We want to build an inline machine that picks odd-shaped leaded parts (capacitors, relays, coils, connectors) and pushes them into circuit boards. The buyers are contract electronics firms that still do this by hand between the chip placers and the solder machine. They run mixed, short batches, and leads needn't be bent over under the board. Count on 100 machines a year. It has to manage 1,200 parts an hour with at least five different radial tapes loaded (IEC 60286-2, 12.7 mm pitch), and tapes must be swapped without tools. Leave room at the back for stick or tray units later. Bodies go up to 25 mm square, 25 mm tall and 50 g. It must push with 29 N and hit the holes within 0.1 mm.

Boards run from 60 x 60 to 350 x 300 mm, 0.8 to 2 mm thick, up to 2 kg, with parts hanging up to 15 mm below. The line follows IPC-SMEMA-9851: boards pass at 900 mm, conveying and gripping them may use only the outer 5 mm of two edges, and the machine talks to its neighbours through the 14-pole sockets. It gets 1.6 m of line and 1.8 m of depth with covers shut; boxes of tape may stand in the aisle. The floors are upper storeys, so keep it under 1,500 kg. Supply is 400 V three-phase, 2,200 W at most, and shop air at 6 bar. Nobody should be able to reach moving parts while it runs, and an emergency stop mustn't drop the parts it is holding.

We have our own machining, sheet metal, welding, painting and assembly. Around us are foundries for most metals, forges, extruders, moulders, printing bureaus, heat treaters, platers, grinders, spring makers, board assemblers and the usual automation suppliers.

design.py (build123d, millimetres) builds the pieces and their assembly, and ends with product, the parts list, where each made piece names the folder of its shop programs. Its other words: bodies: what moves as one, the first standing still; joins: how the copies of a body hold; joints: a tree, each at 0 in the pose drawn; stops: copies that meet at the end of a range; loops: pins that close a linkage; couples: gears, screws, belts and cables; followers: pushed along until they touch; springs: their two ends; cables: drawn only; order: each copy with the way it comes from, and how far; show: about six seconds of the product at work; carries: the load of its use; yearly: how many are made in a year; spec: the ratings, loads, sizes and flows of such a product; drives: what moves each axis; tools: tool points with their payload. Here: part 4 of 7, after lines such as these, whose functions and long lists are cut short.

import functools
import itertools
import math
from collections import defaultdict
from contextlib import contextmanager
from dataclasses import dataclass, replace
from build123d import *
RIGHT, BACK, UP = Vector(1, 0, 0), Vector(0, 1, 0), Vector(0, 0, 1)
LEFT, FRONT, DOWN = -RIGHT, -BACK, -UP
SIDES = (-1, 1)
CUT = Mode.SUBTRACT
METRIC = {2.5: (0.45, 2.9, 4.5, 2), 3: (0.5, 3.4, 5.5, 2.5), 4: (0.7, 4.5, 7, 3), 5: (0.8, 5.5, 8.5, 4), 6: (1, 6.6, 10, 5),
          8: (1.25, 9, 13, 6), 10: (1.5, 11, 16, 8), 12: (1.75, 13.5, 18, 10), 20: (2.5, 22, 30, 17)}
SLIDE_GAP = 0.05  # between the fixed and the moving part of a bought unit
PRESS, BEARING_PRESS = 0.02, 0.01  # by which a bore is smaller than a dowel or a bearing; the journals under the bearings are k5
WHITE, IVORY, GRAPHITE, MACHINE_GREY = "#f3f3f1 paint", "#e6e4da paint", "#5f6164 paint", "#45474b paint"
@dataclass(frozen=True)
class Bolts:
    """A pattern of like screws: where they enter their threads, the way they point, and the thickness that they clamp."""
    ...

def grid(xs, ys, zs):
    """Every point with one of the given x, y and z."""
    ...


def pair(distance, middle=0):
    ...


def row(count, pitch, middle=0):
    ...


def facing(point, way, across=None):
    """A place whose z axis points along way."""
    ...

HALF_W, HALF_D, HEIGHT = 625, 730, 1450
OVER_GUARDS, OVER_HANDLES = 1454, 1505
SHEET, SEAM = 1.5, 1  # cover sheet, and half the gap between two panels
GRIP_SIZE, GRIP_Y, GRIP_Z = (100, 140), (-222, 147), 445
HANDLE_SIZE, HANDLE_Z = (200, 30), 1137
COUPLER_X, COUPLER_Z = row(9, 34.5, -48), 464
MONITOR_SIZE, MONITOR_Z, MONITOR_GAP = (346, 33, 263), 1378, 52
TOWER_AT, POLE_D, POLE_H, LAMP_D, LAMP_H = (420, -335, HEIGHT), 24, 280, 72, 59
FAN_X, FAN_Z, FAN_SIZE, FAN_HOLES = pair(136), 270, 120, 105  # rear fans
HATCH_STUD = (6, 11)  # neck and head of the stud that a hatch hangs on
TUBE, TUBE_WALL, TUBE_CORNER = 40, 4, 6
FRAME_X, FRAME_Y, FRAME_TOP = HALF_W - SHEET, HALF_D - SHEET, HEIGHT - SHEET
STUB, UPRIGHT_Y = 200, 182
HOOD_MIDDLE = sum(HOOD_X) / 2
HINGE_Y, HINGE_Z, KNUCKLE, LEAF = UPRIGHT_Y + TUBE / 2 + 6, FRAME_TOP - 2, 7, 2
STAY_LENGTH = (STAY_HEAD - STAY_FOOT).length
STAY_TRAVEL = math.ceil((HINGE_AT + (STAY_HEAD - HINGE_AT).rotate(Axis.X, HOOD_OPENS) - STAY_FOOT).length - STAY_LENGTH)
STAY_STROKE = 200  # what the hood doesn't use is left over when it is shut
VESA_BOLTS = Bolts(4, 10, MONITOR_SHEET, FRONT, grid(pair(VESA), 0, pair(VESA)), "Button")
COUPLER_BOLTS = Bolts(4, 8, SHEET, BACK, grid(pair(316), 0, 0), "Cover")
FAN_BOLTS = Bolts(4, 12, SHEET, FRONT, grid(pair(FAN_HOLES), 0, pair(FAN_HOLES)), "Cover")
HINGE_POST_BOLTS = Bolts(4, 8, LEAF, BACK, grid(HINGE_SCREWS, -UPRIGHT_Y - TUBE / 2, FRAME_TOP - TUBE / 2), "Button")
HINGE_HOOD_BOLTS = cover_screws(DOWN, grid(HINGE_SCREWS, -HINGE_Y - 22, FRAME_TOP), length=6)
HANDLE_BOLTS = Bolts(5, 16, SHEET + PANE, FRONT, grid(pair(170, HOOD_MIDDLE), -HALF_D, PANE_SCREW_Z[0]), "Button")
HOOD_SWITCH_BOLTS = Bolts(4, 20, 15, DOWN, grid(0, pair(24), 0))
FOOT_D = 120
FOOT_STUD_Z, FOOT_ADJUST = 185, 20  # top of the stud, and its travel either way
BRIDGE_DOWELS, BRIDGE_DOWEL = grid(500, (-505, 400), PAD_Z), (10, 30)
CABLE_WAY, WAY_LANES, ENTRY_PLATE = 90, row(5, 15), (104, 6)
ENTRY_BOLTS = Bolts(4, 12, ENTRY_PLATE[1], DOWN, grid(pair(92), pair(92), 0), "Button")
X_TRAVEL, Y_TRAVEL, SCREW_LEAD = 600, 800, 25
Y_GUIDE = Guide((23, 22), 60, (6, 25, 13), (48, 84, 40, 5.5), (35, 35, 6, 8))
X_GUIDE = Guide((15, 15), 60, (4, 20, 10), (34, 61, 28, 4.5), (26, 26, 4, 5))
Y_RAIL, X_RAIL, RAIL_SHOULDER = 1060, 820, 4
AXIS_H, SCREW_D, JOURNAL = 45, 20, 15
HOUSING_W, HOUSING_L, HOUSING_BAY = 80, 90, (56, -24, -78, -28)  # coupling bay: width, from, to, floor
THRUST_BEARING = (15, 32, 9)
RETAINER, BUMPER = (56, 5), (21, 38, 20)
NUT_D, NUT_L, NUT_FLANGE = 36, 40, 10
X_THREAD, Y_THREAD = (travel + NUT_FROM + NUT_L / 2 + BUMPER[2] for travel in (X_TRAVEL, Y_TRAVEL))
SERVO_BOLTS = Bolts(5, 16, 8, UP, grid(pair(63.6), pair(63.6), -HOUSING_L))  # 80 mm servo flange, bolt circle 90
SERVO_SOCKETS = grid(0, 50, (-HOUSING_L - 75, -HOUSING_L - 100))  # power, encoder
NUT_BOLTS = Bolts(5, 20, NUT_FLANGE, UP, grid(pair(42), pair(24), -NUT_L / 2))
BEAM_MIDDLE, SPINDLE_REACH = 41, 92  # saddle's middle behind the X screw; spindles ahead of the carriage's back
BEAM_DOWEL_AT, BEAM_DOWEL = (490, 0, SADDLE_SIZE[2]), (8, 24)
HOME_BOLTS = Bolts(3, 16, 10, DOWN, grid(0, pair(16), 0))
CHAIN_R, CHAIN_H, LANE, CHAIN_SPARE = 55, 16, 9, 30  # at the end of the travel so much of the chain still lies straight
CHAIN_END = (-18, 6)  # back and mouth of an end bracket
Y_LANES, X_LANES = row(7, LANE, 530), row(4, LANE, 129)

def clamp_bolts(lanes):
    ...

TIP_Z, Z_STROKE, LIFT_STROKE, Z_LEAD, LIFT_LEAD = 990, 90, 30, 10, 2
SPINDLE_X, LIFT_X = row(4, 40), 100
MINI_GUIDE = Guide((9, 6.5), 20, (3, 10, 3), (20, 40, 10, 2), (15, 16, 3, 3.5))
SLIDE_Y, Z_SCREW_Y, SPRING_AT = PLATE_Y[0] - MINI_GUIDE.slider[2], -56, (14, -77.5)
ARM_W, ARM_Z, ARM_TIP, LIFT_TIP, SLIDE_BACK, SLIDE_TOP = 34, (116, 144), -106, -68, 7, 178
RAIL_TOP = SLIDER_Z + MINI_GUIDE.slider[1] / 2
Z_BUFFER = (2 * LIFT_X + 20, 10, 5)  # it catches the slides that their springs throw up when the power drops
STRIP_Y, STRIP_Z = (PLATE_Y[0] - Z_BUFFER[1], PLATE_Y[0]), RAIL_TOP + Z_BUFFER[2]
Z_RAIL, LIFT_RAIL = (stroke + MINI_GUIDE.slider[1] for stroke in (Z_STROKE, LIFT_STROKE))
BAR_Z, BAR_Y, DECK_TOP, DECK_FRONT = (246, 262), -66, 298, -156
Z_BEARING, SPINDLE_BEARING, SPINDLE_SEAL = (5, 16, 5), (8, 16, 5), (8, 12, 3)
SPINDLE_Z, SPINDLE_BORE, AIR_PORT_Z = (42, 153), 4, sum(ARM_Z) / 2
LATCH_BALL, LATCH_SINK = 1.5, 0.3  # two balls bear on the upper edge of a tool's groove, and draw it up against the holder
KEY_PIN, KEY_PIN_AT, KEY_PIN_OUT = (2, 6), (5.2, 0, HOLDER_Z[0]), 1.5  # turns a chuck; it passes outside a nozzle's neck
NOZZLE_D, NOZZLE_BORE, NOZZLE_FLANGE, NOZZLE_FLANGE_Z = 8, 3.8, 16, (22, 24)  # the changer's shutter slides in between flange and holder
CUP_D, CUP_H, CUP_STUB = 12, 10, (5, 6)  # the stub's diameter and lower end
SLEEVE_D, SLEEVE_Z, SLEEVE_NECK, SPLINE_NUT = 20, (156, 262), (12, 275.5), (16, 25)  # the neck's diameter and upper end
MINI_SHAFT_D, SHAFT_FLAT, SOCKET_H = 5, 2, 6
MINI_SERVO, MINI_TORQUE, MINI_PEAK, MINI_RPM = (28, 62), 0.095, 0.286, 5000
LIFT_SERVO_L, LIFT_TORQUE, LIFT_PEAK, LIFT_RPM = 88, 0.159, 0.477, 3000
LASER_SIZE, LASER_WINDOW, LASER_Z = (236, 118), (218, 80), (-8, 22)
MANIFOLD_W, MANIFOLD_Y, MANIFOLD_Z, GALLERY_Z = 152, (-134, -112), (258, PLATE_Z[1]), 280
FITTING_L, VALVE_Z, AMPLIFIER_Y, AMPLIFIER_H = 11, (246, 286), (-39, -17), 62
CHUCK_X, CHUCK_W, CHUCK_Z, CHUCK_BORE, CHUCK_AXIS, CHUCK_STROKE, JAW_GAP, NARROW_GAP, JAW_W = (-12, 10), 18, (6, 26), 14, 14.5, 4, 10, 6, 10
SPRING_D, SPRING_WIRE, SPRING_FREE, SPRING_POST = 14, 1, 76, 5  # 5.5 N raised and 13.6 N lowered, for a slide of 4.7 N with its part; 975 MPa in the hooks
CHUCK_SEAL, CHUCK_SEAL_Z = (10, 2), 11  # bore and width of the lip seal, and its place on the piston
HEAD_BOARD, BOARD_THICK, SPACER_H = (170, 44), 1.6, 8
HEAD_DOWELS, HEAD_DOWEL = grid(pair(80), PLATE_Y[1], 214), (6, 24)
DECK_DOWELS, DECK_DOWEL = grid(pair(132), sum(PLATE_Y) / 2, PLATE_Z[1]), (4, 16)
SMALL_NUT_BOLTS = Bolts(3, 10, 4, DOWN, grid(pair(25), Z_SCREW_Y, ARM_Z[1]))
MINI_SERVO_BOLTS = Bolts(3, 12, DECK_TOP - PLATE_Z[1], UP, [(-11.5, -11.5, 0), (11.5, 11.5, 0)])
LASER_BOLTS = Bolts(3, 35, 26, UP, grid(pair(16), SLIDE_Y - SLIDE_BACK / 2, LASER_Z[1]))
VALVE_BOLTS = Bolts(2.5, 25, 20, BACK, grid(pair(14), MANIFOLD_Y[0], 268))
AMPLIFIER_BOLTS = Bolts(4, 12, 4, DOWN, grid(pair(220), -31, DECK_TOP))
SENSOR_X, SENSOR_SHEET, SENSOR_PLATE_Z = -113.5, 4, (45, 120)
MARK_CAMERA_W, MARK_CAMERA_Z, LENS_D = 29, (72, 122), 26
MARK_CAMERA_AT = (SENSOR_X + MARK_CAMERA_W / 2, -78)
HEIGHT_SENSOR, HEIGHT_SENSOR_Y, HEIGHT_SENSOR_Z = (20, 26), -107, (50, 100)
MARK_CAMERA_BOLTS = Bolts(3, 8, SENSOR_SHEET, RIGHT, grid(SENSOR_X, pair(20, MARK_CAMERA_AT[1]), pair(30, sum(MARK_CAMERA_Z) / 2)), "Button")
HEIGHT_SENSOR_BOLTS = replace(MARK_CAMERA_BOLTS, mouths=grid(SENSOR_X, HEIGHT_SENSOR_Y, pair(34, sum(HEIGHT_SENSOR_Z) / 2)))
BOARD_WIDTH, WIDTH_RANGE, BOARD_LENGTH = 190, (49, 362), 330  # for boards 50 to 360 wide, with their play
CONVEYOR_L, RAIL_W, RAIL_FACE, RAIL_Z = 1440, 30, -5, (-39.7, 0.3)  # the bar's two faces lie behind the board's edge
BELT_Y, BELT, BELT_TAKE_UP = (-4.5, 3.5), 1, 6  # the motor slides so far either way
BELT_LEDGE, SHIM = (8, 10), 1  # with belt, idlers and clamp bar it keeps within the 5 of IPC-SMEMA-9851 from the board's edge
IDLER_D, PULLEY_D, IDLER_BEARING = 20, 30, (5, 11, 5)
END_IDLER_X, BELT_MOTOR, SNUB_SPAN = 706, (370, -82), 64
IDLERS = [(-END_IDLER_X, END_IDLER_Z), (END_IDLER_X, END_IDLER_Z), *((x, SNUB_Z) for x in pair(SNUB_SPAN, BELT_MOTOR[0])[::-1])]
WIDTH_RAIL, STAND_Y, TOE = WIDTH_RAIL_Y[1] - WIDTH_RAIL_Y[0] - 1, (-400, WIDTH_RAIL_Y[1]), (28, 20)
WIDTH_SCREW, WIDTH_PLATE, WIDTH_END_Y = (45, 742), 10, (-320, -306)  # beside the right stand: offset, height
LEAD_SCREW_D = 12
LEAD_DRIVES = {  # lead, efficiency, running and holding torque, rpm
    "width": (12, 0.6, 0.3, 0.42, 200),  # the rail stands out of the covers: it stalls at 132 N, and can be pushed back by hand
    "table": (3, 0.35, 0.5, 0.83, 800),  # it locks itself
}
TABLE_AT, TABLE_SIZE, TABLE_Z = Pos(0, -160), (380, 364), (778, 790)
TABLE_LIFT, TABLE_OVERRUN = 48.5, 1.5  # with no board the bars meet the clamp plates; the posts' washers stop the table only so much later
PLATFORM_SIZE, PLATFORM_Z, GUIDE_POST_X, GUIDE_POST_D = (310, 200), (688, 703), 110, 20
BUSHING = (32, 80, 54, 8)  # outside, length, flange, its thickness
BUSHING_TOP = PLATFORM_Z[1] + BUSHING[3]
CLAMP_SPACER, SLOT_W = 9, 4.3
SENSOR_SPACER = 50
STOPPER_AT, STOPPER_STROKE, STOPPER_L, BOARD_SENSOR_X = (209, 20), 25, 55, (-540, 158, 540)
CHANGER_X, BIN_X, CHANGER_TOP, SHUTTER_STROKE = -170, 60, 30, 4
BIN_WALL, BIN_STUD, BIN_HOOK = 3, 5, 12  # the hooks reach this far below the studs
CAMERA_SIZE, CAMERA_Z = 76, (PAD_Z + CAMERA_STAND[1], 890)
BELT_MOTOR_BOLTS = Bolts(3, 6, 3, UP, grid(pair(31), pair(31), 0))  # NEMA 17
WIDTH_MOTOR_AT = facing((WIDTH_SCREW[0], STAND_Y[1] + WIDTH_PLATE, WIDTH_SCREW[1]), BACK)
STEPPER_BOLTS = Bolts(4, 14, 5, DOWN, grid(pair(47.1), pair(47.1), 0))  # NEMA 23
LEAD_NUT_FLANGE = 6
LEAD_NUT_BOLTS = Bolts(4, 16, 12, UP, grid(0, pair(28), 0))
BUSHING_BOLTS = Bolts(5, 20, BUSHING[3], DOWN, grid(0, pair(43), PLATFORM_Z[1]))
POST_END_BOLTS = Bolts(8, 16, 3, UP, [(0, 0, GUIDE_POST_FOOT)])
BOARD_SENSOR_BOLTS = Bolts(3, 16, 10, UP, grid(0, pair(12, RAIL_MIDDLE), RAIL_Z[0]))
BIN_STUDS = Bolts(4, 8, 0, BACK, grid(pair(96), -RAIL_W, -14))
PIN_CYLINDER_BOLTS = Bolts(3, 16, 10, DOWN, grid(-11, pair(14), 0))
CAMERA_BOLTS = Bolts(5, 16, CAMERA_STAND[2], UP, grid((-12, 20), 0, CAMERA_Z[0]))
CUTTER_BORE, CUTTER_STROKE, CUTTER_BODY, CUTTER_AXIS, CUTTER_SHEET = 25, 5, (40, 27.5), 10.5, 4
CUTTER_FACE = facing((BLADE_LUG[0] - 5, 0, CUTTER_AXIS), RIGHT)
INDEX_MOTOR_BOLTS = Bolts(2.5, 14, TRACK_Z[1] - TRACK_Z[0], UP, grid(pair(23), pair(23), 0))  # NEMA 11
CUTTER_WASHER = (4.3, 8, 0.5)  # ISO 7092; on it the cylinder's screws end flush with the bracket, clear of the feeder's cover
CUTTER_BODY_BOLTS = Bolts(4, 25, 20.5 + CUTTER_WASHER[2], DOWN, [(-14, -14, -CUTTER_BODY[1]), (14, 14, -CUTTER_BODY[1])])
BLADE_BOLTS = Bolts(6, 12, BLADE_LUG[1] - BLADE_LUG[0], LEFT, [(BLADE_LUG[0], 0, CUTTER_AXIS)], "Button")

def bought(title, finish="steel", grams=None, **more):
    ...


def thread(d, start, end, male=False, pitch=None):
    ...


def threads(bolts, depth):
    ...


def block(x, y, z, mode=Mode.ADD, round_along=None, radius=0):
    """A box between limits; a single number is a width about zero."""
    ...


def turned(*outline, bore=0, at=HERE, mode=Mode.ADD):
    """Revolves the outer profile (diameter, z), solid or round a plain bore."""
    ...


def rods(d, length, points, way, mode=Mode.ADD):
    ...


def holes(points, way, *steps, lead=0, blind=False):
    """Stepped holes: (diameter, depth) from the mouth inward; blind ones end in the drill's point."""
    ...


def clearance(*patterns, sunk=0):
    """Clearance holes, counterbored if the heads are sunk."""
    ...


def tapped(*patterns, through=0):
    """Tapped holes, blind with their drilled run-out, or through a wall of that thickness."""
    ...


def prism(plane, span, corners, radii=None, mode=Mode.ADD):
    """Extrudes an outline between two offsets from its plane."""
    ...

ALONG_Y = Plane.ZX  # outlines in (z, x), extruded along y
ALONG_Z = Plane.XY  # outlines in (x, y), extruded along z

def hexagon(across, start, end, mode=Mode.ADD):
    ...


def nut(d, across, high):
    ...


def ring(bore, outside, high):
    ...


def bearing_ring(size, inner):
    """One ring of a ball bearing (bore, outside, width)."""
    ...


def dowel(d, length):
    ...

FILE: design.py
# ---------------------------------------------------------------- fittings on the covers
@bought("recessed pull, snap-in, 100 x 140", "#38393c plastic", 70, material="ABS")
def make_grip():
    width, high = GRIP_SIZE
    with BuildPart() as grip:
        block((-2, 0), width, high, round_along=Axis.X, radius=3)
        block((0, 24), width - 12.4, high - 12.4, round_along=Axis.X, radius=4)
        block((-2, 22), width - 17, high - 17, CUT, Axis.X, 3)
        for end in SIDES:  # barbs
            edge = end * (width / 2 - 6.2)
            prism(ALONG_Z, 30, [(SHEET + 0.05, edge), (SHEET + 0.05, edge + end * 0.8), (8, edge)])
    return grip.part


@bought("bar handle 200, M5", "#2c2d30 plastic", 110, material="PA6-GF30", threads=threads(HANDLE_BOLTS, 14))
def make_handle():
    (length, high), face = HANDLE_SIZE, -OVER_HANDLES / 2
    with BuildPart() as handle:
        block(pair(length, HOOD_MIDDLE), (face, -HALF_D), pair(high, HANDLE_Z), round_along=Axis.X, radius=8)
        block(pair(length - 56, HOOD_MIDDLE), (face + 7, -HALF_D), (HANDLE_Z - high / 2, HANDLE_Z + 7), CUT)  # finger recess
        tapped(HANDLE_BOLTS, through=14)
    return handle.part


HINGE, HINGE_THREAD = "continuous hinge 860, one leaf with M4 clinch nuts", LEAF + 2


@bought(HINGE, WHITE, 560)
def make_hinge_leaf():
    """The fixed leaf with the pin and the end knuckles."""
    with BuildPart() as leaf:
        block(pair(860, HOOD_MIDDLE), (-UPRIGHT_Y - TUBE / 2, -UPRIGHT_Y - TUBE / 2 - LEAF), (FRAME_TOP - 32, HINGE_Z))
        rods(3, 860, [(HOOD_MIDDLE - 430, -HINGE_Y, HINGE_Z)], RIGHT)
        for x in pair(830, HOOD_MIDDLE):
            rods(KNUCKLE, 30, [(x - 15, -HINGE_Y, HINGE_Z)], RIGHT)
            block(pair(30, x), (-HINGE_Y, 3 - HINGE_Y + LEAF), (HINGE_Z - 3, HINGE_Z))
        clearance(HINGE_POST_BOLTS)
    return leaf.part


@bought(HINGE, WHITE, 540, threads=threads(HINGE_HOOD_BOLTS, HINGE_THREAD))
def make_hinge_flap():
    length = 800 - 4 * SLIDE_GAP
    with BuildPart() as flap:
        block(pair(length, HOOD_MIDDLE), (-HINGE_Y - 32, -HINGE_Y - 1), (FRAME_TOP - LEAF, FRAME_TOP))
        rods(KNUCKLE, length, [(HOOD_MIDDLE - length / 2, -HINGE_Y, HINGE_Z)], RIGHT)
        rods(3 + 2 * SLIDE_GAP, length, [(HOOD_MIDDLE - length / 2, -HINGE_Y, HINGE_Z)], RIGHT, CUT)
        rods(7.9, HINGE_THREAD, HINGE_HOOD_BOLTS.mouths, DOWN)
        tapped(HINGE_HOOD_BOLTS, through=HINGE_THREAD)
    return flap.part


GAS_SPRING = f"gas spring 8/18, stroke {STAY_STROKE}, 250 N, eye ends"


def stay_eye(z):
    rods(16, 6, [(-3, 0, z)], RIGHT)
    rods(6.1, 6, [(-3, 0, z)], RIGHT, CUT)


@bought(GAS_SPRING, "black paint", 170)
def make_stay_tube():
    """About its own eye, along z. It is fitted rod down, so that its oil damps the end of the hood's rise."""
    top = STAY_STROKE + 50
    with BuildPart() as piece:
        block(6, 8, (5, 26))
        stay_eye(0)
        turned((18, 26), (18, top))
        turned((15, 34), (15, top - 10), (8 + 2 * SLIDE_GAP, top - 10), (8 + 2 * SLIDE_GAP, top), mode=CUT)
    return piece.part


@bought(GAS_SPRING, "chrome", 110)
def make_stay_rod():
    piston = 35 + STAY_STROKE - STAY_TRAVEL
    with BuildPart() as piece:
        turned((15 - 2 * SLIDE_GAP, piston), (15 - 2 * SLIDE_GAP, piston + 5), (8, piston + 5), (8, STAY_LENGTH - 22))
        block(6, 5, (STAY_LENGTH - 23, STAY_LENGTH - 5))
        stay_eye(STAY_LENGTH)
    return piece.part


@bought("shoulder screw 6 x 6.4, M5", "blackened steel", 8, threads=[thread(5, (0, 0, 0), (0, 0, -9.5), True)])
def make_stay_pivot():
    with BuildPart() as pin:
        turned((5, -9.5), (5, 0), (6, 0), (6, 6.4), (10, 6.4), (10, 10.9))
        hexagon(3, 8, 10.9, CUT)
    return pin.part


@bought("FOOT 10x3", "black rubber")
def make_hood_bumper():
    with BuildPart() as bumper:
        turned((8, -3), (10, 0))
    return bumper.part


@bought("inductive safety switch 24 V, two channels, range 12 mm", "#e2b100 plastic", 60)
def make_hood_switch():
    """It senses the shut hood's cheek, the rear bay's cover or the waste hatch beside it."""
    with BuildPart() as switch:
        block(30, 36, (0, 15), round_along=Axis.Z, radius=3)
        clearance(HOOD_SWITCH_BOLTS)
    return switch.part


MONITOR = "15 inch touch monitor 24 V 20 W, VESA 75"
SCREEN = (310, 212)


@bought(MONITOR, "#252a36 plastic", 2600, threads=threads(VESA_BOLTS, 9))
def make_monitor():
    width, deep, high = MONITOR_SIZE
    with BuildPart() as monitor:
        block(width, (-deep, 0), high, round_along=Axis.Y, radius=5)
        block(pair(SCREEN[0], 3), (-deep, 3 - deep), pair(SCREEN[1], -11), CUT)
        tapped(VESA_BOLTS, through=9)
    return monitor.part


@bought(MONITOR, "#f4f7fd plastic", 600)
def make_screen():
    with BuildPart() as screen:
        block(pair(SCREEN[0], 3), (1 - MONITOR_SIZE[1], 3 - MONITOR_SIZE[1]), pair(SCREEN[1], -11))
    return screen.part


TOWER = "LED signal tower 70, three tiers, 24 V 5 W, on its pole"


@bought(TOWER, "aluminium", 260, threads=[thread(20, (0, 0, 0), (0, 0, -16), True, 1.5)])
def make_tower_pole():
    with BuildPart() as pole:
        turned((20, -16), (20, 0), (POLE_D, 0), (POLE_D, POLE_H - 8), (40, POLE_H), bore=10)
    return pole.part


def lamp():
    with BuildPart() as tier:
        turned((LAMP_D - 2, 0), (LAMP_D, 1), (LAMP_D, LAMP_H - 1), (LAMP_D - 2, LAMP_H))
    return tier.part


@bought(TOWER, "#35e565 plastic", 90)
def make_green_lamp():
    return lamp()


@bought(TOWER, "#f7a23b plastic", 90)
def make_amber_lamp():
    return lamp()


@bought(TOWER, "#e5343f plastic", 90)
def make_red_lamp():
    return lamp()


@bought(TOWER, "white plastic", 25)
def make_tower_cap():
    with BuildPart() as cap:
        turned((LAMP_D, 0), (LAMP_D, 6), (LAMP_D - 8, 10))
    return cap.part


def panel_thread(d):
    return [thread(d, (0, 0, 0), (0, 0, -12), True, 1)]


@bought("lock nut M20x1.5", "zinc steel", 12, threads=[thread(20, (0, 0, 0), (0, 0, 5), pitch=1.5)])
def make_tower_nut():
    return nut(20, 26, 5)


@bought("ring nut M22x1", "black plastic", 4, threads=[thread(22, (0, 0, 0), (0, 0, 6), pitch=1)])
def make_ring_nut():
    return ring(22, 29, 6)


@bought("ring nut M12x1", "brass", 3, threads=[thread(12, (0, 0, 0), (0, 0, 4), pitch=1)])
def make_small_ring_nut():
    return ring(12, 17, 4)


def panel_device(d, deep, *front):
    """A barrel that goes through the panel, and what stands in front of it; the panel's face is at z = 0."""
    turned((d - 2, -deep), (d - 2, -12), (d, -12), (d, 0), *front)


def push_button(d):
    with BuildPart() as button:
        panel_device(22, 36, (d, 0), (d, 3), (d - 4, 4), (d - 5, 6), (d - 9, 7))
    return button.part


STOP_BUTTON = "emergency stop button 22 mm, two NC contacts, with its yellow collar"


@bought(STOP_BUTTON, "#f2c511 plastic", 45, threads=panel_thread(22))
def make_stop_collar():
    with BuildPart() as collar:
        panel_device(22, 44, (68, 0), (68, 2), (30, 3), (28, 12))
    return collar.part


@bought(STOP_BUTTON, "#d8202a plastic", 20)
def make_stop_mushroom():
    with BuildPart() as head:
        turned((24, 12), (24, 17), (48, 17), (48, 25), (42, 30), (28, 34), (10, 35))
    return head.part


@bought("push button 22 mm, 24 V, yellow", "#e8c65a plastic", 25, threads=panel_thread(22))
def make_yellow_button():
    return push_button(27)


@bought("push button 22 mm, 24 V, grey", "#b4b4b6 plastic", 25, threads=panel_thread(22))
def make_grey_button():
    return push_button(26)


@bought("push button 22 mm, 24 V, red", "#a8202e plastic", 25, threads=panel_thread(22))
def make_red_button():
    return push_button(34)


@bought("push button 22 mm, 24 V, green", "#1f9a62 plastic", 25, threads=panel_thread(22))
def make_green_button():
    return push_button(34)


@bought("hold-to-run push button 22 mm, 24 V, two contacts, white", "white plastic", 25, threads=panel_thread(22))
def make_white_button():
    return push_button(34)


@bought("key switch 12 mm, two poles, 24 V", "chrome", 20, threads=panel_thread(12))
def make_key_switch():
    with BuildPart() as switch:
        panel_device(12, 28, (16, 0), (16, 2), (13, 3))
        block(1.5, 7, (1, 3), CUT)
    return switch.part


@bought("rotary main switch, three poles 400 V 16 A, 22 mm fixing", "#35363a plastic", 190, threads=panel_thread(22))
def make_isolator():
    with BuildPart() as switch:
        panel_device(22, 55, (50, 0), (50, 16), (46, 18))
        block(72, 68, (0, 6), round_along=Axis.Z, radius=4)
        block((-24, 38), 13, (16, 34), round_along=Axis.Z, radius=4)
    return switch.part


@bought("panel data socket, USB and LAN, 22 mm fixing", "black plastic", 30, threads=panel_thread(22))
def make_data_port():
    with BuildPart() as port:
        panel_device(22, 26, (24, 0), (24, 1))
        block(36, 36, (0, 4), round_along=Axis.Z, radius=2)
        block(15, 13, (-6, 4), CUT)
    return port.part


@bought("earth socket 4 mm for a wrist strap", "#35363a plastic", 12, threads=panel_thread(12))
def make_wrist_jack():
    with BuildPart() as jack:
        panel_device(12, 20, (19, 0), (19, 4), (16, 5))
        holes([(0, 0, 5)], DOWN, (4.2, 16))
    return jack.part


@bought("round mains inlet, five poles 500 V 20 A, 22 mm fixing", "#b3261e plastic", 90, threads=panel_thread(22))
def make_mains_inlet():
    with BuildPart() as inlet:
        panel_device(22, 24, (38, 0), (38, 4), (32, 4), (32, 20))
        holes([(0, 0, 20)], DOWN, (26, 14))
    return inlet.part


@bought("round socket, 14 poles, for the IPC-SMEMA-9851 line signals, 22 mm fixing", "black plastic", 25, threads=panel_thread(22))
def make_line_socket():
    with BuildPart() as socket:
        panel_device(22, 20, (30, 0), (30, 3), (27, 3), (27, 15))
        holes([(0, 0, 15)], DOWN, (22, 11))
    return socket.part


@bought("bulkhead push-in fitting for 8 mm tube", "brass", 25, threads=panel_thread(12))
def make_air_inlet():
    with BuildPart() as inlet:
        panel_device(12, 20, (18, 0), (18, 5), (14, 5), (14, 16))
        holes([(0, 0, 16)], DOWN, (8.1, 12), (5.5, 36))
    return inlet.part


@bought("cable gland M12x1 for 4 to 7 mm", "#9a9ca0 plastic", 5, threads=panel_thread(12))
def make_gland():
    with BuildPart() as gland:
        panel_device(12, 13, (17, 0), (17, 5), (15, 5), (15, 15), (11, 19))
        holes([(0, 0, 19)], DOWN, (6.2, 32))
    return gland.part


@bought("air manifold with nine shut-off couplers", "#77797d paint", 520, threads=threads(COUPLER_BOLTS, 9))
def make_coupler_bar():
    with BuildPart() as bar:
        block(332, (0, 20), 24)
        rods(14, 9, grid(row(9, COUPLER_X[1] - COUPLER_X[0]), 0, 0), FRONT)
        holes(grid(row(9, COUPLER_X[1] - COUPLER_X[0]), -9, 0), BACK, (7, 7))
        tapped(COUPLER_BOLTS, through=9)
    return bar.part


@bought("knurled knob screw 36, M4x8", "black plastic", 18, threads=[thread(4, (0, 0, 0), (0, 0, -8), True)])
def make_hatch_knob():
    with BuildPart() as knob:
        turned((4, -8), (4, 0), (14, 0), (14, 3), (36, 4), (36, 11), (32, 13))
    return knob.part


@bought("keyhole button, neck 6 x 1.7, M4 inside", "zinc steel", 4, threads=[thread(4, (0, 0, 0), (0, 0, 8))])
def make_hatch_stud():
    neck, head = HATCH_STUD
    with BuildPart() as stud:
        turned((neck, 0), (neck, SHEET + 0.2), (head, SHEET + 0.2), (head, 8), bore=4)
    return stud.part


@bought("cable entry plate IP54, 25 membranes for leads of 3 to 10", "#9a9ca0 plastic", 70, material="PA6")
def make_entry_plate():
    size, thick = ENTRY_PLATE
    with BuildPart() as plate:
        block(size, size, (0, thick), round_along=Axis.Z, radius=6)
        holes(grid(WAY_LANES, WAY_LANES, 0), UP, (10.4, thick))  # each is shut by a membrane that a lead pierces
        clearance(ENTRY_BOLTS)
    return plate.part


@bought("blanking plug for a hole of 6.6", "black plastic", 1, material="PE")
def make_hole_plug():
    d = METRIC[6][1] + 2 * PRESS
    with BuildPart() as plug:
        turned((d - 1, -8), (d, -6), (d, 0), (10, 0), (10, 1))
    return plug.part


@bought("axial fan 120 x 25, 24 V 5 W", "black plastic", 160, threads=threads(FAN_BOLTS, 25))
def make_fan():
    with BuildPart() as fan:
        block(FAN_SIZE, (-25, 0), FAN_SIZE, round_along=Axis.Y, radius=6)
        rods(FAN_SIZE - 5, 25, [(0, 0, 0)], FRONT, CUT)
        rods(44, 23, [(0, -2, 0)], FRONT)
        block(FAN_SIZE - 2, (-25, -21), 6)
        block(6, (-25, -21), FAN_SIZE - 2)
        tapped(FAN_BOLTS, through=25)
    return fan.part


@bought("levelling foot 120, M20 x 160, 20 kN", "#232325 plastic", 1400, threads=[thread(20, (0, 0, 50), (0, 0, FOOT_STUD_Z), True)])
def make_foot():
    with BuildPart() as foot:
        turned((FOOT_D - 4, 0), (FOOT_D, 3), (FOOT_D, 14), (FOOT_D - 16, 22), (44, 32), (32, 36), (20, 36), (20, FOOT_STUD_Z))
        hexagon(24, 36, 50)
    return foot.part


@bought("ISO4032 M20")
def make_foot_nut():
    return nut(20, 30, 18)


@bought("ISO2338 10x30")
def make_bridge_dowel():
    return dowel(*BRIDGE_DOWEL)


@bought("diamond locating pin 10 x 30, hardened", grams=16)
def make_diamond_pin():
    """It bears along x only, so the pitch of a bridge's two holes is free."""
    d, length = BRIDGE_DOWEL
    with BuildPart() as pin:
        add(dowel(d, length))
        for side in SIDES:
            prism(ALONG_Z, (length - 14, length), [(-6, side), (0, 4 * side), (6, side), (6, 6 * side), (-6, 6 * side)], mode=CUT)
    return pin.part


@bought("ISO2338 8x24")
def make_beam_dowel():
    return dowel(*BEAM_DOWEL)


# ---------------------------------------------------------------- guides, screws and motors
def rail_section(guide, gap=0):
    (width, high), waist = guide.rail, guide.rail[0] * 0.1
    half = [(width / 2, 0), (width / 2, 0.45 * high), (width / 2 - waist, 0.6 * high), (width / 2, 0.75 * high), (width / 2, high)]
    half = [(z + gap * (z == high), x + gap) for x, z in half]
    return half + [(z, -x) for z, x in half[::-1]]


def guide_rail(guide, length):
    bolts = guide.rail_bolts(length)
    with BuildPart() as rail:
        prism(ALONG_Y, length, rail_section(guide))
        holes([(x, y, guide.rail[1]) for x, y, _ in bolts.mouths], DOWN, (METRIC[bolts.d][2] + 0.5, guide.rail[1] - bolts.grip), (METRIC[bolts.d][1], guide.rail[1]))
    return rail.part


def guide_block(guide):
    width, length, high, gap = guide.slider
    with BuildPart() as slider:
        block(width, 0.72 * length, (gap, high))
        block(width - 1, length, (gap, high - 0.5))  # end caps with their wipers
        prism(ALONG_Y, length, rail_section(guide, SLIDE_GAP), mode=CUT)
        tapped(guide.slider_bolts(0, 0), through=guide.holes[3])
    return slider.part


def block_threads(guide):
    return threads(guide.slider_bolts(0, 0), guide.holes[3])


@bought("linear guide rail size 25 x 1060", grams=3400)
def make_y_rail():
    return guide_rail(Y_GUIDE, Y_RAIL)


@bought("linear guide block size 25", grams=510, threads=block_threads(Y_GUIDE))
def make_y_block():
    return guide_block(Y_GUIDE)


@bought("linear guide rail size 15 x 820", grams=1190)
def make_x_rail():
    return guide_rail(X_GUIDE, X_RAIL)


@bought("linear guide block size 15", grams=180, threads=block_threads(X_GUIDE))
def make_x_block():
    return guide_block(X_GUIDE)


def ball_screw(length):
    with BuildPart() as shaft:
        turned((11, -52), (12, -51.5), (12, -35), (JOURNAL, -35), (JOURNAL, 0), (SCREW_D, 0), (SCREW_D, length + 3), (JOURNAL, length + 3), (JOURNAL, length + 13.5), (JOURNAL - 1, length + 14))
    return shaft.part


def ball_nut():
    with BuildPart() as piece:
        turned((60, -NUT_L / 2 - NUT_FLANGE), (60, -NUT_L / 2), (NUT_D, -NUT_L / 2), (NUT_D, NUT_L / 2 - 1), bore=SCREW_D + 2 * SLIDE_GAP)
        for side in SIDES:
            block(60, (side * 22, side * 30), (-NUT_L / 2 - NUT_FLANGE, -NUT_L / 2), CUT)
        clearance(NUT_BOLTS)
    return piece.part


Y_SCREW, X_SCREW = (f"ball screw 20 x 25 lead, C5, thread {length:.0f}, with flanged nut" for length in (Y_THREAD, X_THREAD))
LOCK_THREAD = [thread(JOURNAL, (0, 0, -23), (0, 0, -35), True, 1)]


@bought(Y_SCREW, grams=2250, threads=LOCK_THREAD)
def make_y_screw():
    return ball_screw(Y_THREAD)


@bought(Y_SCREW, grams=380)
def make_y_nut():
    return ball_nut()


@bought(X_SCREW, grams=1780, threads=LOCK_THREAD)
def make_x_screw():
    return ball_screw(X_THREAD)


@bought(X_SCREW, grams=380)
def make_x_nut():
    return ball_nut()


@bought("angular contact bearing 7002", grams=12)
def make_thrust_inner_ring():
    return bearing_ring(THRUST_BEARING, True)


@bought("angular contact bearing 7002", grams=18)
def make_thrust_outer_ring():
    return bearing_ring(THRUST_BEARING, False)


@bought("BEARING 6002")
def make_end_inner_ring():
    return bearing_ring(THRUST_BEARING, True)


@bought("BEARING 6002")
def make_end_outer_ring():
    return bearing_ring(THRUST_BEARING, False)


@bought("precision lock nut M15x1 with collar", "blackened steel", 25, threads=[thread(JOURNAL, (0, 0, -7), (0, 0, -15), pitch=1)])
def make_lock_nut():
    with BuildPart() as piece:
        turned((25, -15), (25, -7), (20, -7), (20, 0), bore=JOURNAL)
        rods(JOURNAL + 0.2, 7, [(0, 0, 0)], DOWN, CUT)
    return piece.part


def coupling(d, length, first, second):
    """A clamping coupling on z = 0, with a bore at each end."""
    with BuildPart() as piece:
        turned((d, 0), (d, 0.4 * length), (0.8 * d, 0.4 * length), (0.8 * d, 0.6 * length), (d, 0.6 * length), (d, length))
        rods(first, length / 2, [(0, 0, 0)], UP, CUT)
        rods(second, length / 2, [(0, 0, length)], DOWN, CUT)
    return piece.part


@bought("disc coupling 39, clamp hubs 19 and 12, 10 N m", "aluminium", 95)
def make_disc_coupling():
    return coupling(39, 36, 19, 12)


@bought("urethane bumper ring 38 x 20", "#d9822b plastic", 18, material="TPU")
def make_bumper():
    return ring(*BUMPER)


SERVO = "AC servo motor 750 W, 200 V, 2.39 N m, 3000 rpm, with 17-bit absolute encoder"


@bought(SERVO, "#2b2c2f paint", 1700)
def make_servo_stator():
    face = -HOUSING_L
    with BuildPart() as motor:
        block(80, 80, (face - 8, face), round_along=Axis.Z, radius=4)
        prism(ALONG_Z, (face - 88, face - 8), [(-40, -15), (-15, -40), (15, -40), (40, -15), (40, 15), (15, 40), (-15, 40), (-40, 15)])
        turned((58, face - 112), (62, face - 108), (62, face - 88))  # encoder
        for _, top, z in SERVO_SOCKETS:
            block(18, (26, top), pair(14, z))
        turned((70, face), (70, face + 2.5), (69, face + 3))
        turned((19 + 2 * SLIDE_GAP, face + 3), (19 + 2 * SLIDE_GAP, face - 12), (44, face - 12), (44, face - 76), mode=CUT)
        clearance(SERVO_BOLTS)
    return motor.part


@bought(SERVO, grams=700)
def make_servo_rotor():
    face = -HOUSING_L
    with BuildPart() as rotor:
        turned((43, face - 76 + SLIDE_GAP), (43, face - 12 - SLIDE_GAP), (19, face - 12 - SLIDE_GAP), (19, face + 31.5), (18, face + 32))
    return rotor.part


def cable_clamp(lanes):
    bolts = clamp_bolts(lanes)
    with BuildPart() as clamp:
        block(len(lanes) * LANE + 2 * CHAIN_H, CHAIN_END, (0, CHAIN_H), round_along=Axis.Z, radius=2)
        block(len(lanes) * LANE, CHAIN_END, pair(LANE, CHAIN_H / 2), CUT)
        clearance(bolts, sunk=CHAIN_H - bolts.grip)
    return clamp.part


CHAIN = "end bracket with strain relief, of an energy chain R{}, {} lanes, {:.0f} long"
Y_CHAIN, X_CHAIN = (CHAIN.format(CHAIN_R, len(lanes), travel / 2 + math.pi * CHAIN_R + 2 * (CHAIN_SPARE - CHAIN_END[1])) for lanes, travel in ((Y_LANES, Y_TRAVEL), (X_LANES, X_TRAVEL)))


@bought(Y_CHAIN, "black plastic", 25, material="PA6")
def make_y_cable_clamp():
    return cable_clamp(Y_LANES)


@bought(X_CHAIN, "black plastic", 19, material="PA6")
def make_x_cable_clamp():
    return cable_clamp(X_LANES)

@bought("reflective home sensor 24 V, flat, range 2 to 20 mm", "#e2b100 plastic", 15)
def make_home_sensor():
    """It sees a nut holder, the width nut's arm or the table come within 9 to 15 of its face."""
    with BuildPart() as sensor:
        block(12, 34, (0, HOME_BOLTS.grip))
        clearance(HOME_BOLTS)
    return sensor.part


# ---------------------------------------------------------------- bought parts of the head
@bought("miniature guide rail size 9 x 130", grams=49)
def make_z_rail():
    return guide_rail(MINI_GUIDE, Z_RAIL)


@bought("miniature guide rail size 9 x 70", grams=27)
def make_lift_rail():
    return guide_rail(MINI_GUIDE, LIFT_RAIL)


@bought("miniature guide block size 9, long", grams=26, threads=block_threads(MINI_GUIDE))
def make_mini_block():
    return guide_block(MINI_GUIDE)


@bought("urethane buffer strip 220 x 10 x 5, 80 Shore A", "#d9822b plastic", 13, material="TPU")
def make_z_buffer():
    with BuildPart() as buffer:
        block(Z_BUFFER[0], STRIP_Y, (RAIL_TOP, STRIP_Z))
    return buffer.part


def small_screw(stroke):
    low = ARM_Z[0] + 4 - stroke
    with BuildPart() as shaft:
        turned((7, low), (8, low + 0.5), (8, BAR_Z[0]), (5, BAR_Z[0]), (5, 277), (4.2, 277.5))
    return shaft.part


def small_nut():
    with BuildPart() as piece:
        turned((16, ARM_Z[1] - 22), (16, ARM_Z[1]), bore=8 + 2 * SLIDE_GAP)
        block(32, 18, (ARM_Z[1], ARM_Z[1] + SMALL_NUT_BOLTS.grip), round_along=Axis.Z, radius=5)
        rods(8 + 2 * SLIDE_GAP, 4, [(0, 0, ARM_Z[1])], UP, CUT)
        clearance(SMALL_NUT_BOLTS.at(Pos(0, -Z_SCREW_Y)))
    return piece.part


Z_SCREW, LIFT_SCREW = (f"ball screw 8 x {lead} lead, C5, with flanged nut" for lead in (Z_LEAD, LIFT_LEAD))
SMALL_LOCK_THREAD = [thread(5, (0, 0, BAR_Z[1] - 1), (0, 0, BAR_Z[1] + 6), True)]


@bought(Z_SCREW, grams=80, threads=SMALL_LOCK_THREAD)
def make_z_screw():
    return small_screw(Z_STROKE)


@bought(Z_SCREW, grams=32)
def make_z_nut():
    return small_nut()


@bought(LIFT_SCREW, grams=60, threads=SMALL_LOCK_THREAD)
def make_lift_screw():
    return small_screw(LIFT_STROKE)


@bought(LIFT_SCREW, grams=32)
def make_lift_nut():
    return small_nut()


@bought("BEARING 625")
def make_z_inner_ring():
    return bearing_ring(Z_BEARING, True)


@bought("BEARING 625")
def make_z_outer_ring():
    return bearing_ring(Z_BEARING, False)


@bought("BEARING 688")
def make_spindle_inner_ring():
    return bearing_ring(SPINDLE_BEARING, True)


@bought("BEARING 688")
def make_spindle_outer_ring():
    return bearing_ring(SPINDLE_BEARING, False)


@bought("rotary lip seal 8 x 12 x 3", "black rubber", 1, material="rubber NBR")
def make_spindle_seal():
    return ring(*SPINDLE_SEAL)


@bought("collared lock nut M5", grams=2, threads=[thread(5, (0, 0, 0), (0, 0, 4))])
def make_small_lock_nut():
    with BuildPart() as piece:
        turned((8, 0), (8, 1), (11, 1), (11, 4), bore=5)
    return piece.part


@bought("collared lock nut M8x0.75", grams=4, threads=[thread(8, (0, 0, 2), (0, 0, 7), pitch=0.75)])
def make_spindle_nut():
    with BuildPart() as piece:
        turned((10.4, 0), (10.4, 2), (14, 2), (14, 7), bore=8)
        rods(8.2, 2, [(0, 0, 0)], UP, CUT)
    return piece.part


@bought("disc coupling 16, clamp hubs 5 and 5, 0.9 N m", "aluminium", 9)
def make_small_coupling():
    return coupling(16, 20, 5, 5)


@bought("double disc coupling 25, clamp hubs 12 and 5, 1 N m, takes 0.2 of offset", "aluminium", 22)
def make_turn_coupling():
    return coupling(25, 26, SLEEVE_NECK[0], MINI_SHAFT_D)


SPLINE = "ball spline 8, shaft with a precoated M5 end, and flangeless nut"


@bought(SPLINE, grams=45, threads=[thread(5, (0, 0, SPINDLE_Z[1]), (0, 0, SPINDLE_Z[1] - 8), True)])
def make_spline_shaft():
    low, top = SPINDLE_Z[1], SLEEVE_Z[0] + SPLINE_NUT[1] + Z_STROKE
    with BuildPart() as shaft:
        turned((5, low - 8), (5, low), (8, low), (8, top - 0.5), (7, top))
        for side in SIDES:
            block((side * 3, side * 5), 2, (low, top), CUT)
    return shaft.part


@bought(SPLINE, grams=22)
def make_spline_nut():
    d, length = SPLINE_NUT
    with BuildPart() as piece:
        turned((d, SLEEVE_Z[0]), (d, SLEEVE_Z[0] + length), bore=8 + 2 * SLIDE_GAP)
        for side in SIDES:
            block((side * (3 + SLIDE_GAP), side * 5), 2 - 2 * SLIDE_GAP, (SLEEVE_Z[0], SLEEVE_Z[0] + length))
    return piece.part


def small_stator(size, length, pilot, shaft=MINI_SHAFT_D):
    """A square motor standing on z = 0, its shaft pointing down."""
    block(size, size, (0, length), round_along=Axis.Z, radius=size / 9)
    block(12, 8, (length, length + SOCKET_H))
    turned((pilot - 0.05, -1.6), (pilot - 0.05, 0))
    turned((shaft + 2 * SLIDE_GAP, -1.6), (shaft + 2 * SLIDE_GAP, 8), (size / 2 + 1, 8), (size / 2 + 1, 0.7 * length), mode=CUT)


def small_rotor(size, length, reach, shaft=MINI_SHAFT_D, flat=0):
    turned((shaft - 0.6, -reach), (shaft, 0.3 - reach), (shaft, 8 + SLIDE_GAP), (size / 2, 8 + SLIDE_GAP), (size / 2, 0.7 * length - SLIDE_GAP))
    if flat:
        block((SHAFT_FLAT, shaft), shaft, (-reach, flat - reach), CUT)


MINI = "AC servo motor 30 W, 48 V, 0.095 N m, 28 mm, with absolute encoder"
BRAKED = "AC servo motor 50 W, 48 V, 0.159 N m, 28 mm, with absolute encoder and 24 V brake"


@bought(MINI, "#2b2c2f paint", 150, threads=threads(MINI_SERVO_BOLTS, 6))
def make_mini_stator():
    with BuildPart() as motor:
        small_stator(*MINI_SERVO, 20)
        tapped(MINI_SERVO_BOLTS, through=6)
    return motor.part


@bought(MINI, grams=40)
def make_mini_rotor():
    with BuildPart() as rotor:
        small_rotor(*MINI_SERVO, 20, flat=9)
    return rotor.part


@bought(BRAKED, "#2b2c2f paint", 270, threads=threads(MINI_SERVO_BOLTS, 6))
def make_lift_stator():
    with BuildPart() as motor:
        small_stator(MINI_SERVO[0], LIFT_SERVO_L, 20)
        tapped(MINI_SERVO_BOLTS, through=6)
    return motor.part


@bought(BRAKED, grams=60)
def make_lift_rotor():
    with BuildPart() as rotor:
        small_rotor(MINI_SERVO[0], LIFT_SERVO_L, 20, flat=9)
    return rotor.part


@bought("spring anchor post M3", grams=1, threads=[thread(3, (0, 0, 0), (0, 0, -6), True)])
def make_spring_post():
    with BuildPart() as post:
        turned((3, -6), (3, 0), (5.4, 0), (5.4, SPRING_POST))
        rods(2, 6, [(-3, 0, SPRING_POST - 2.5)], RIGHT, CUT)
    return post.part


@bought("ball plunger M3x7, 5 to 9 N, with locking patch", threads=[thread(3, (0, 0, 0.4), (0, 0, 7.4), True)])
def make_ball_plunger():
    with BuildPart() as plunger:
        turned((3, 0.4), (3, 7.4))
        with Locations((0, 0, LATCH_BALL / 2)):
            Sphere(LATCH_BALL / 2)
        hexagon(1.5, 5.9, 7.4, CUT)
    return plunger.part


@bought("push-in fitting M5 for 4 mm tube, with filter", "brass", 4, threads=[thread(5, (0, 0, 0), (0, 0, -4), True)])
def make_small_fitting():
    with BuildPart() as piece:
        turned((5, -4), (5, 0), (9, 0), (9, FITTING_L - 2), (7, FITTING_L - 2), (7, FITTING_L), bore=2.4)
    return piece.part


@bought("swivel elbow fitting M10 for 8 mm tube", "brass", 20, threads=[thread(10, (0, 0, 0), (0, 0, -6), True)])
def make_elbow_fitting():
    reach = LIFT_X - MANIFOLD_W / 2
    with BuildPart() as piece:
        turned((10, -6), (10, 0), (14, 0), (14, 6), (11, 6), (11, reach + 7))
        rods(13, 9, [(0, 0, reach)], RIGHT)
        holes([(0, 0, -6)], UP, (6, reach + 9))
        holes([(9, 0, reach)], LEFT, (8, 5), (6, 9))
    return piece.part


@bought("sealing plug M10", "brass", 8, threads=[thread(10, (0, 0, 0), (0, 0, -6), True)])
def make_gallery_plug():
    with BuildPart() as plug:
        turned((10, -6), (10, 0), (14, 0), (14, 3))
        hexagon(5, -1, 3, CUT)
    return plug.part


@bought("solenoid vacuum valve 3/2, 24 V 1 W, with pressure sensor and gasket", "#d8d8d2 plastic", 35)
def make_valve():
    with BuildPart() as valve:
        block(21, (MANIFOLD_Y[0] - VALVE_BOLTS.grip, MANIFOLD_Y[0]), VALVE_Z)
        clearance(VALVE_BOLTS)
    return valve.part


@bought("laser alignment sensor, four stations, 24 V 8 W", "#303236 paint", 850)
def make_laser_sensor():
    with BuildPart() as laser:
        block(LASER_SIZE[0], pair(LASER_SIZE[1], -SPINDLE_REACH), LASER_Z, round_along=Axis.Z, radius=5)
        block(LASER_WINDOW[0], pair(LASER_WINDOW[1], -SPINDLE_REACH), LASER_Z, CUT, Axis.Z, 5)
        clearance(LASER_BOLTS.at(Pos(-LIFT_X), Pos(LIFT_X)), sunk=4)
    return laser.part


@bought("nine-axis servo amplifier 48 V 8 A", "#8d9096 paint", 520)
def make_head_amplifier():
    with BuildPart() as amplifier:
        block(232, AMPLIFIER_Y, (DECK_TOP, DECK_TOP + AMPLIFIER_BOLTS.grip))
        block(206, AMPLIFIER_Y, (DECK_TOP, DECK_TOP + AMPLIFIER_H))
        clearance(AMPLIFIER_BOLTS)
    return amplifier.part


@bought("board mark camera with lens and coaxial light, 24 V 4 W", "#303236 paint", 150, threads=threads(MARK_CAMERA_BOLTS, 6))
def make_mark_camera():
    (x, y), lens = MARK_CAMERA_AT, LASER_Z[1] + 6
    with BuildPart() as camera:
        block(pair(MARK_CAMERA_W, x), pair(MARK_CAMERA_W, y), MARK_CAMERA_Z)
        rods(LENS_D, MARK_CAMERA_Z[0] - lens, [(x, y, lens)], UP)
        holes([(x, y, lens)], UP, (18, 4))
        tapped(MARK_CAMERA_BOLTS, through=6)
    return camera.part


@bought("laser height sensor 24 V 1 W", "#303236 paint", 45, threads=threads(HEIGHT_SENSOR_BOLTS, 6))
def make_height_sensor():
    width, deep = HEIGHT_SENSOR
    with BuildPart() as sensor:
        block((SENSOR_X, SENSOR_X + width), pair(deep, HEIGHT_SENSOR_Y), HEIGHT_SENSOR_Z)
        tapped(HEIGHT_SENSOR_BOLTS, through=6)
    return sensor.part


def spacer(length):
    with BuildPart() as piece:
        hexagon(5.5, -length, 0)
        rods(3, 6, [(0, 0, -length)], DOWN)
        rods(3, 7, [(0, 0, 0)], DOWN, CUT)
    return piece.part


def bought_spacer(length):
    return bought(f"hex spacer M3 x {length}, male and female", "brass", math.ceil(length / 5), threads=[thread(3, (0, 0, -length), (0, 0, -length - 6), True), thread(3, (0, 0, 0), (0, 0, -7))])


@bought_spacer(SPACER_H)
def make_board_spacer():
    return spacer(SPACER_H)


@bought("ISO2338 6x24")
def make_head_dowel():
    return dowel(*HEAD_DOWEL)


@bought("ISO2338 4x16")
def make_deck_dowel():
    return dowel(*DECK_DOWEL)


@bought("flat suction cup 12, antistatic", "black rubber", 1, material="rubber NBR")
def make_suction_cup():
    d, low = CUP_STUB
    with BuildPart() as cup:
        turned((CUP_D, 0), (CUP_D, 0.5), (NOZZLE_D, 4), (NOZZLE_D, CUP_H), bore=2.4)
        turned((CUP_D - 1, 0), (2.4, 3), mode=CUT)
        holes([(0, 0, CUP_H)], DOWN, (d - 0.1, CUP_H - low))
    return cup.part


@bought("low-friction pneumatic lip seal 14 x 10 x 2", "black rubber", 1, material="rubber NBR")
def make_chuck_seal():
    """Its thin lip faces the open air; it drags 0.6 N, against 3.3 N of the spring."""
    bore, width = CHUCK_SEAL
    with BuildPart() as seal:
        turned((CHUCK_BORE - 0.8, 0), (CHUCK_BORE + 0.1, width), (CHUCK_BORE - 0.6, width), (bore + 2, 0.8), (bore + 1, width), bore=bore)
    return seal.part


@bought("ISO2338 2x18")
def make_chuck_pin():
    return dowel(2, CHUCK_W)


@bought("ISO2338 2x6")
def make_key_pin():
    return dowel(*KEY_PIN)


# ---------------------------------------------------------------- bought parts of the conveyor
def belt_outline(offset):
    """The loop round (x, z, radius); a negative radius is a wheel on the belt's back."""
    ends, snubs = ([(x, z, sign * IDLER_D / 2) for x, z in some] for sign, some in ((1, IDLERS[:2]), (-1, IDLERS[2:])))
    wheels = [(Vector(x, z), r + offset - BELT * (r < 0)) for x, z, r in (*ends, snubs[0], (*BELT_MOTOR, PULLEY_D / 2), snubs[1])]
    spans = []
    for (a, ra), (b, rb) in zip(wheels, wheels[1:] + wheels[:1]):
        way = (b - a).normalized().rotate(Axis.Z, math.degrees(math.asin((rb - ra) / (b - a).length)))
        spans.append((a + UP.cross(way) * ra, b + UP.cross(way) * rb, way))
    with BuildSketch(Plane.XZ.offset(-BELT_Y[1])) as loop:
        with BuildLine():
            for (start, end, way), (following, _, _) in zip(spans, spans[1:] + spans[:1]):
                Line(start, end)
                TangentArc(end, following, tangent=way)
        make_face()
    return loop.sketch


@bought("endless antistatic flat belt 8 x 1", "#1c2a24 plastic", 29, material="TPU", flexible=True)
def make_belt():
    with BuildPart() as belt:
        extrude(belt_outline(BELT), BELT_Y[1] - BELT_Y[0], dir=FRONT)
        extrude(belt_outline(0), BELT_Y[1] - BELT_Y[0], dir=FRONT, mode=CUT)
    return belt.part


@bought("BEARING 685")
def make_idler_inner_ring():
    return bearing_ring(IDLER_BEARING, True)


@bought("BEARING 685")
def make_idler_outer_ring():
    return bearing_ring(IDLER_BEARING, False)


@bought("shim ring DIN 988 5 x 6.8 x 1")
def make_idler_shim():
    return ring(5.1, 6.8, SHIM)


BELT_STEPPER = "two-phase stepper motor NEMA 17, 24 V 1.7 A, 0.4 N m"


@bought(BELT_STEPPER, "#2b2c2f paint", 220, threads=threads(BELT_MOTOR_BOLTS, 4.5))
def make_belt_stator():
    with BuildPart() as motor:
        small_stator(42, 40, 22)
        tapped(BELT_MOTOR_BOLTS, through=4.5)
    return motor.part


@bought(BELT_STEPPER, grams=70)
def make_belt_rotor():
    with BuildPart() as rotor:
        small_rotor(42, 40, 24, flat=9)
    return rotor.part


WIDTH_DRIVE, TABLE_DRIVE = (f"five-phase stepper NEMA 23, 24 V 1.4 A, {hold} N m, with lead screw Tr12x{lead} x {length} and bronze nut"
                            for (lead, _, _, hold, _), length in zip(LEAD_DRIVES.values(), (408, 152)))


def lead_stator():
    with BuildPart() as motor:
        small_stator(56, 60, 38.1, LEAD_SCREW_D)
        for x, y, _ in STEPPER_BOLTS.mouths:
            block(pair(12, 1.03 * x), pair(12, 1.03 * y), (STEPPER_BOLTS.grip, 60), CUT)
        clearance(STEPPER_BOLTS)
    return motor.part


def lead_nut():
    with BuildPart() as piece:
        turned((18, -12), (18, 0), (36, 0), (36, LEAD_NUT_FLANGE), bore=LEAD_SCREW_D + 2 * SLIDE_GAP)
        tapped(LEAD_NUT_BOLTS, through=LEAD_NUT_FLANGE)
    return piece.part


@bought(WIDTH_DRIVE, "#2b2c2f paint", 560)
def make_width_stator():
    return lead_stator()


@bought(WIDTH_DRIVE, grams=480)
def make_width_screw():
    reach = WIDTH_MOTOR_AT.position.Y - WIDTH_END_Y[1]
    with BuildPart() as rotor:
        small_rotor(56, 60, reach, LEAD_SCREW_D)
        turned((7.4, -reach - 6), (8, -reach - 5.7), (8, -reach - 0.5), (10, -reach - 0.5), (10, -reach))
        turned((12, -reach - 0.5), (12, -reach + 0.5), bore=8, mode=CUT)
    return rotor.part


@bought(WIDTH_DRIVE, "brass", 50, threads=threads(LEAD_NUT_BOLTS, LEAD_NUT_FLANGE))
def make_width_nut():
    return lead_nut()


@bought(TABLE_DRIVE, "#2b2c2f paint", 560)
def make_table_stator():
    return lead_stator()


@bought(TABLE_DRIVE, grams=280)
def make_table_screw():
    with BuildPart() as rotor:
        small_rotor(56, 60, TABLE_Z[1] + TABLE_LIFT + TABLE_OVERRUN - PLATFORM_Z[0], LEAD_SCREW_D)
    return rotor.part


@bought(TABLE_DRIVE, "brass", 50, threads=threads(LEAD_NUT_BOLTS, LEAD_NUT_FLANGE))
def make_table_nut():
    return lead_nut()


@bought(f"linear guide rail size 15 x {WIDTH_RAIL:.0f}", grams=540)
def make_width_rail():
    return guide_rail(X_GUIDE, WIDTH_RAIL)


@bought("flanged linear ball bushing 20, long", grams=260)
def make_bushing():
    d, length, flange, _ = BUSHING
    with BuildPart() as bushing:
        turned((d, BUSHING_TOP - length), (d, PLATFORM_Z[1]), (flange, PLATFORM_Z[1]), (flange, BUSHING_TOP), bore=GUIDE_POST_D + 0.02)
        clearance(BUSHING_BOLTS)
    return bushing.part


@bought("large washer DIN 440, 9 x 28 x 3", "zinc steel", 13)
def make_post_washer():
    return ring(9, 28, POST_END_BOLTS.grip)


@bought("MAGNET 12x4")
def make_pin_magnet():
    return ring(0, 12, 4)


def air_cylinder(bore, length, rod):
    """Cuts the bore into a body that ends at z = 0, with the rod's way out."""
    turned((bore, 2 - length), (bore, -5), (rod + 2 * SLIDE_GAP, -5), (rod + 2 * SLIDE_GAP, 0), mode=CUT)


def piston_rod(bore, length, rod, stroke, out, stud):
    turned((bore - 2 * SLIDE_GAP, 2 - length), (bore - 2 * SLIDE_GAP, -5 - stroke), (rod, -5 - stroke), (rod, out), (stud[0], out), (stud[0], out + stud[1]))


STOPPER = f"compact air cylinder, bore 10, stroke {STOPPER_STROKE}, spring return"


@bought(STOPPER, "aluminium", 55, threads=threads(Bolts(3, 0, 0, DOWN, grid(pair(20), 0, 0)), 8))
def make_stopper_cylinder():
    with BuildPart() as cylinder:
        block(26, 16, (-STOPPER_L, 0))
        air_cylinder(10, STOPPER_L, 6)
        rods(3, 8, grid(pair(20), 0, 0), DOWN, CUT)
    return cylinder.part


@bought(STOPPER, grams=20, threads=[thread(4, (0, 0, 11), (0, 0, 17), True)])
def make_stopper_rod():
    with BuildPart() as rod:
        piston_rod(10, STOPPER_L, 6, STOPPER_STROKE, 11, (4, 6))
    return rod.part


PIN_CYLINDER = "flat pin cylinder, bore 8, stroke 4, spring return, non-rotating rod"
PIN_CYLINDER_AXIS = facing((0, 0, 5), RIGHT)


@bought(PIN_CYLINDER, "aluminium", 14)
def make_pin_cylinder():
    """Lies on z = 0, its rod leaving at x = 0."""
    with BuildPart() as cylinder:
        block((-22, 0), 20, (0, PIN_CYLINDER_BOLTS.grip))
        with Locations(PIN_CYLINDER_AXIS):
            air_cylinder(8, 22, 5)
        clearance(PIN_CYLINDER_BOLTS)
    return cylinder.part


@bought(PIN_CYLINDER, grams=5, threads=[thread(3, (0, 0, 3), (0, 0, 7), True)])
def make_pin_rod():
    with BuildPart() as rod:
        piston_rod(8, 22, 5, SHUTTER_STROKE, 3, (3, 4))
    return rod.part


@bought("ISO4032 M3")
def make_nut_m3():
    return nut(3, 5.5, 2.4)


def shoulder_screw(shoulder):
    with BuildPart() as piece:
        turned((3, -5), (3, 0), (4, 0), (4, shoulder), (7, shoulder), (7, shoulder + 2.2))
        hexagon(2, shoulder + 0.7, shoulder + 2.2, CUT)
    return piece.part


@bought("shoulder screw 4 x 1.3, M3", grams=1, threads=[thread(3, (0, 0, 0), (0, 0, -5), True)])
def make_shutter_screw():
    return shoulder_screw(1.3)


@bought("shoulder screw 4 x 1, M3", grams=1, threads=[thread(3, (0, 0, 0), (0, 0, -5), True)])
def make_clamp_screw():
    """Its head keeps the clamp bar within 5 of the board's edge."""
    return shoulder_screw(1)


@bought("shoulder screw 5 x 3.3, M4", grams=3, threads=[thread(4, (0, 0, 0), (0, 0, -BIN_STUDS.length), True)])
def make_bin_stud():
    neck = BIN_WALL + 0.3
    with BuildPart() as stud:
        turned((4, -BIN_STUDS.length), (4, 0), (BIN_STUD, 0), (BIN_STUD, neck), (9, neck), (9, neck + 3))
        hexagon(2.5, neck + 1, neck + 3, CUT)
    return stud.part


@bought_spacer(CLAMP_SPACER)
def make_clamp_spacer():
    return spacer(CLAMP_SPACER)


@bought_spacer(SENSOR_SPACER)
def make_sensor_spacer():
    return spacer(SENSOR_SPACER)


@bought("photoelectric board sensor 24 V", "#303236 plastic", 20)
def make_board_sensor():
    with BuildPart() as sensor:
        block(12, (-28, 22), (RAIL_Z[0] - BOARD_SENSOR_BOLTS.grip, RAIL_Z[0]))
        rods(7, 2, [(0, 16, RAIL_Z[0])], UP)
        clearance(BOARD_SENSOR_BOLTS)
    return sensor.part


CAMERA = "part camera with side and coaxial LED lights, 24 V 15 W"


@bought(CAMERA, "#202124 paint", 1100, threads=threads(CAMERA_BOLTS, 10))
def make_part_camera():
    with BuildPart() as camera:
        block(CAMERA_SIZE, CAMERA_SIZE, (CAMERA_Z[0], CAMERA_Z[1] - 12))
        tapped(CAMERA_BOLTS, through=10)
    return camera.part


@bought(CAMERA, "#d8261c plastic", 60)
def make_camera_light():
    with BuildPart() as light:
        block(CAMERA_SIZE, CAMERA_SIZE, (CAMERA_Z[1] - 12, CAMERA_Z[1]))
        block(CAMERA_SIZE - 16, CAMERA_SIZE - 16, (CAMERA_Z[1] - 12, CAMERA_Z[1]), CUT)
    return light.part


@bought("customer's circuit board 330 x 190", "#1f8a5b plastic", 190, material="FR4", prop=True)
def make_work_board():
    with BuildPart() as board:
        block((-BOARD_LENGTH, 0), (0.25, BOARD_WIDTH - 0.25), (0, BOARD_THICK))
        holes([(x + dx, y, 0) for x, y, _ in grid(row(4, 40, -205), 85, 0) for dx in pair(5)], UP, (1.1, BOARD_THICK))
    return board.part


# ---------------------------------------------------------------- bought parts of the feeders
INDEX_STEPPER = "stepper motor NEMA 11, 24 V 0.7 A, 0.12 N m, with absolute encoder"
KEYPAD = "self-adhesive feeder keypad 24 V, two keys and a lamp bar"


@bought(INDEX_STEPPER, "#2b2c2f paint", 150, threads=threads(INDEX_MOTOR_BOLTS, 4.5))
def make_index_stator():
    with BuildPart() as motor:
        small_stator(28, 50, 22)
        tapped(INDEX_MOTOR_BOLTS, through=4.5)
    return motor.part


@bought(INDEX_STEPPER, grams=40)
def make_index_rotor():
    with BuildPart() as rotor:
        small_rotor(28, 50, 20, flat=10)
    return rotor.part


CUTTER = "compact air cylinder, bore 25, stroke 5, spring return"


@bought(CUTTER, "aluminium", 75)
def make_cutter_cylinder():
    size, length = CUTTER_BODY
    with BuildPart() as cylinder:
        block(size, size, (-length, 0), round_along=Axis.Z, radius=4)
        air_cylinder(CUTTER_BORE, length, 12)
        holes([(x, y, 0) for x, y, _ in CUTTER_BODY_BOLTS.mouths], DOWN, (9, length - CUTTER_BODY_BOLTS.grip + CUTTER_WASHER[2]), (5.5, length))
    return cylinder.part


@bought("small washer ISO 7092, 4.3 x 8 x 0.5", "zinc steel", 0.15)
def make_cutter_washer():
    return ring(*CUTTER_WASHER)


@bought(CUTTER, grams=35, threads=threads(BLADE_BOLTS.within(CUTTER_FACE), 12))
def make_cutter_rod():
    with BuildPart() as rod:
        piston_rod(CUTTER_BORE, CUTTER_BODY[1], 12, CUTTER_STROKE, 5, (12, 0))
        tapped(BLADE_BOLTS.within(CUTTER_FACE), through=12)
    return rod.part
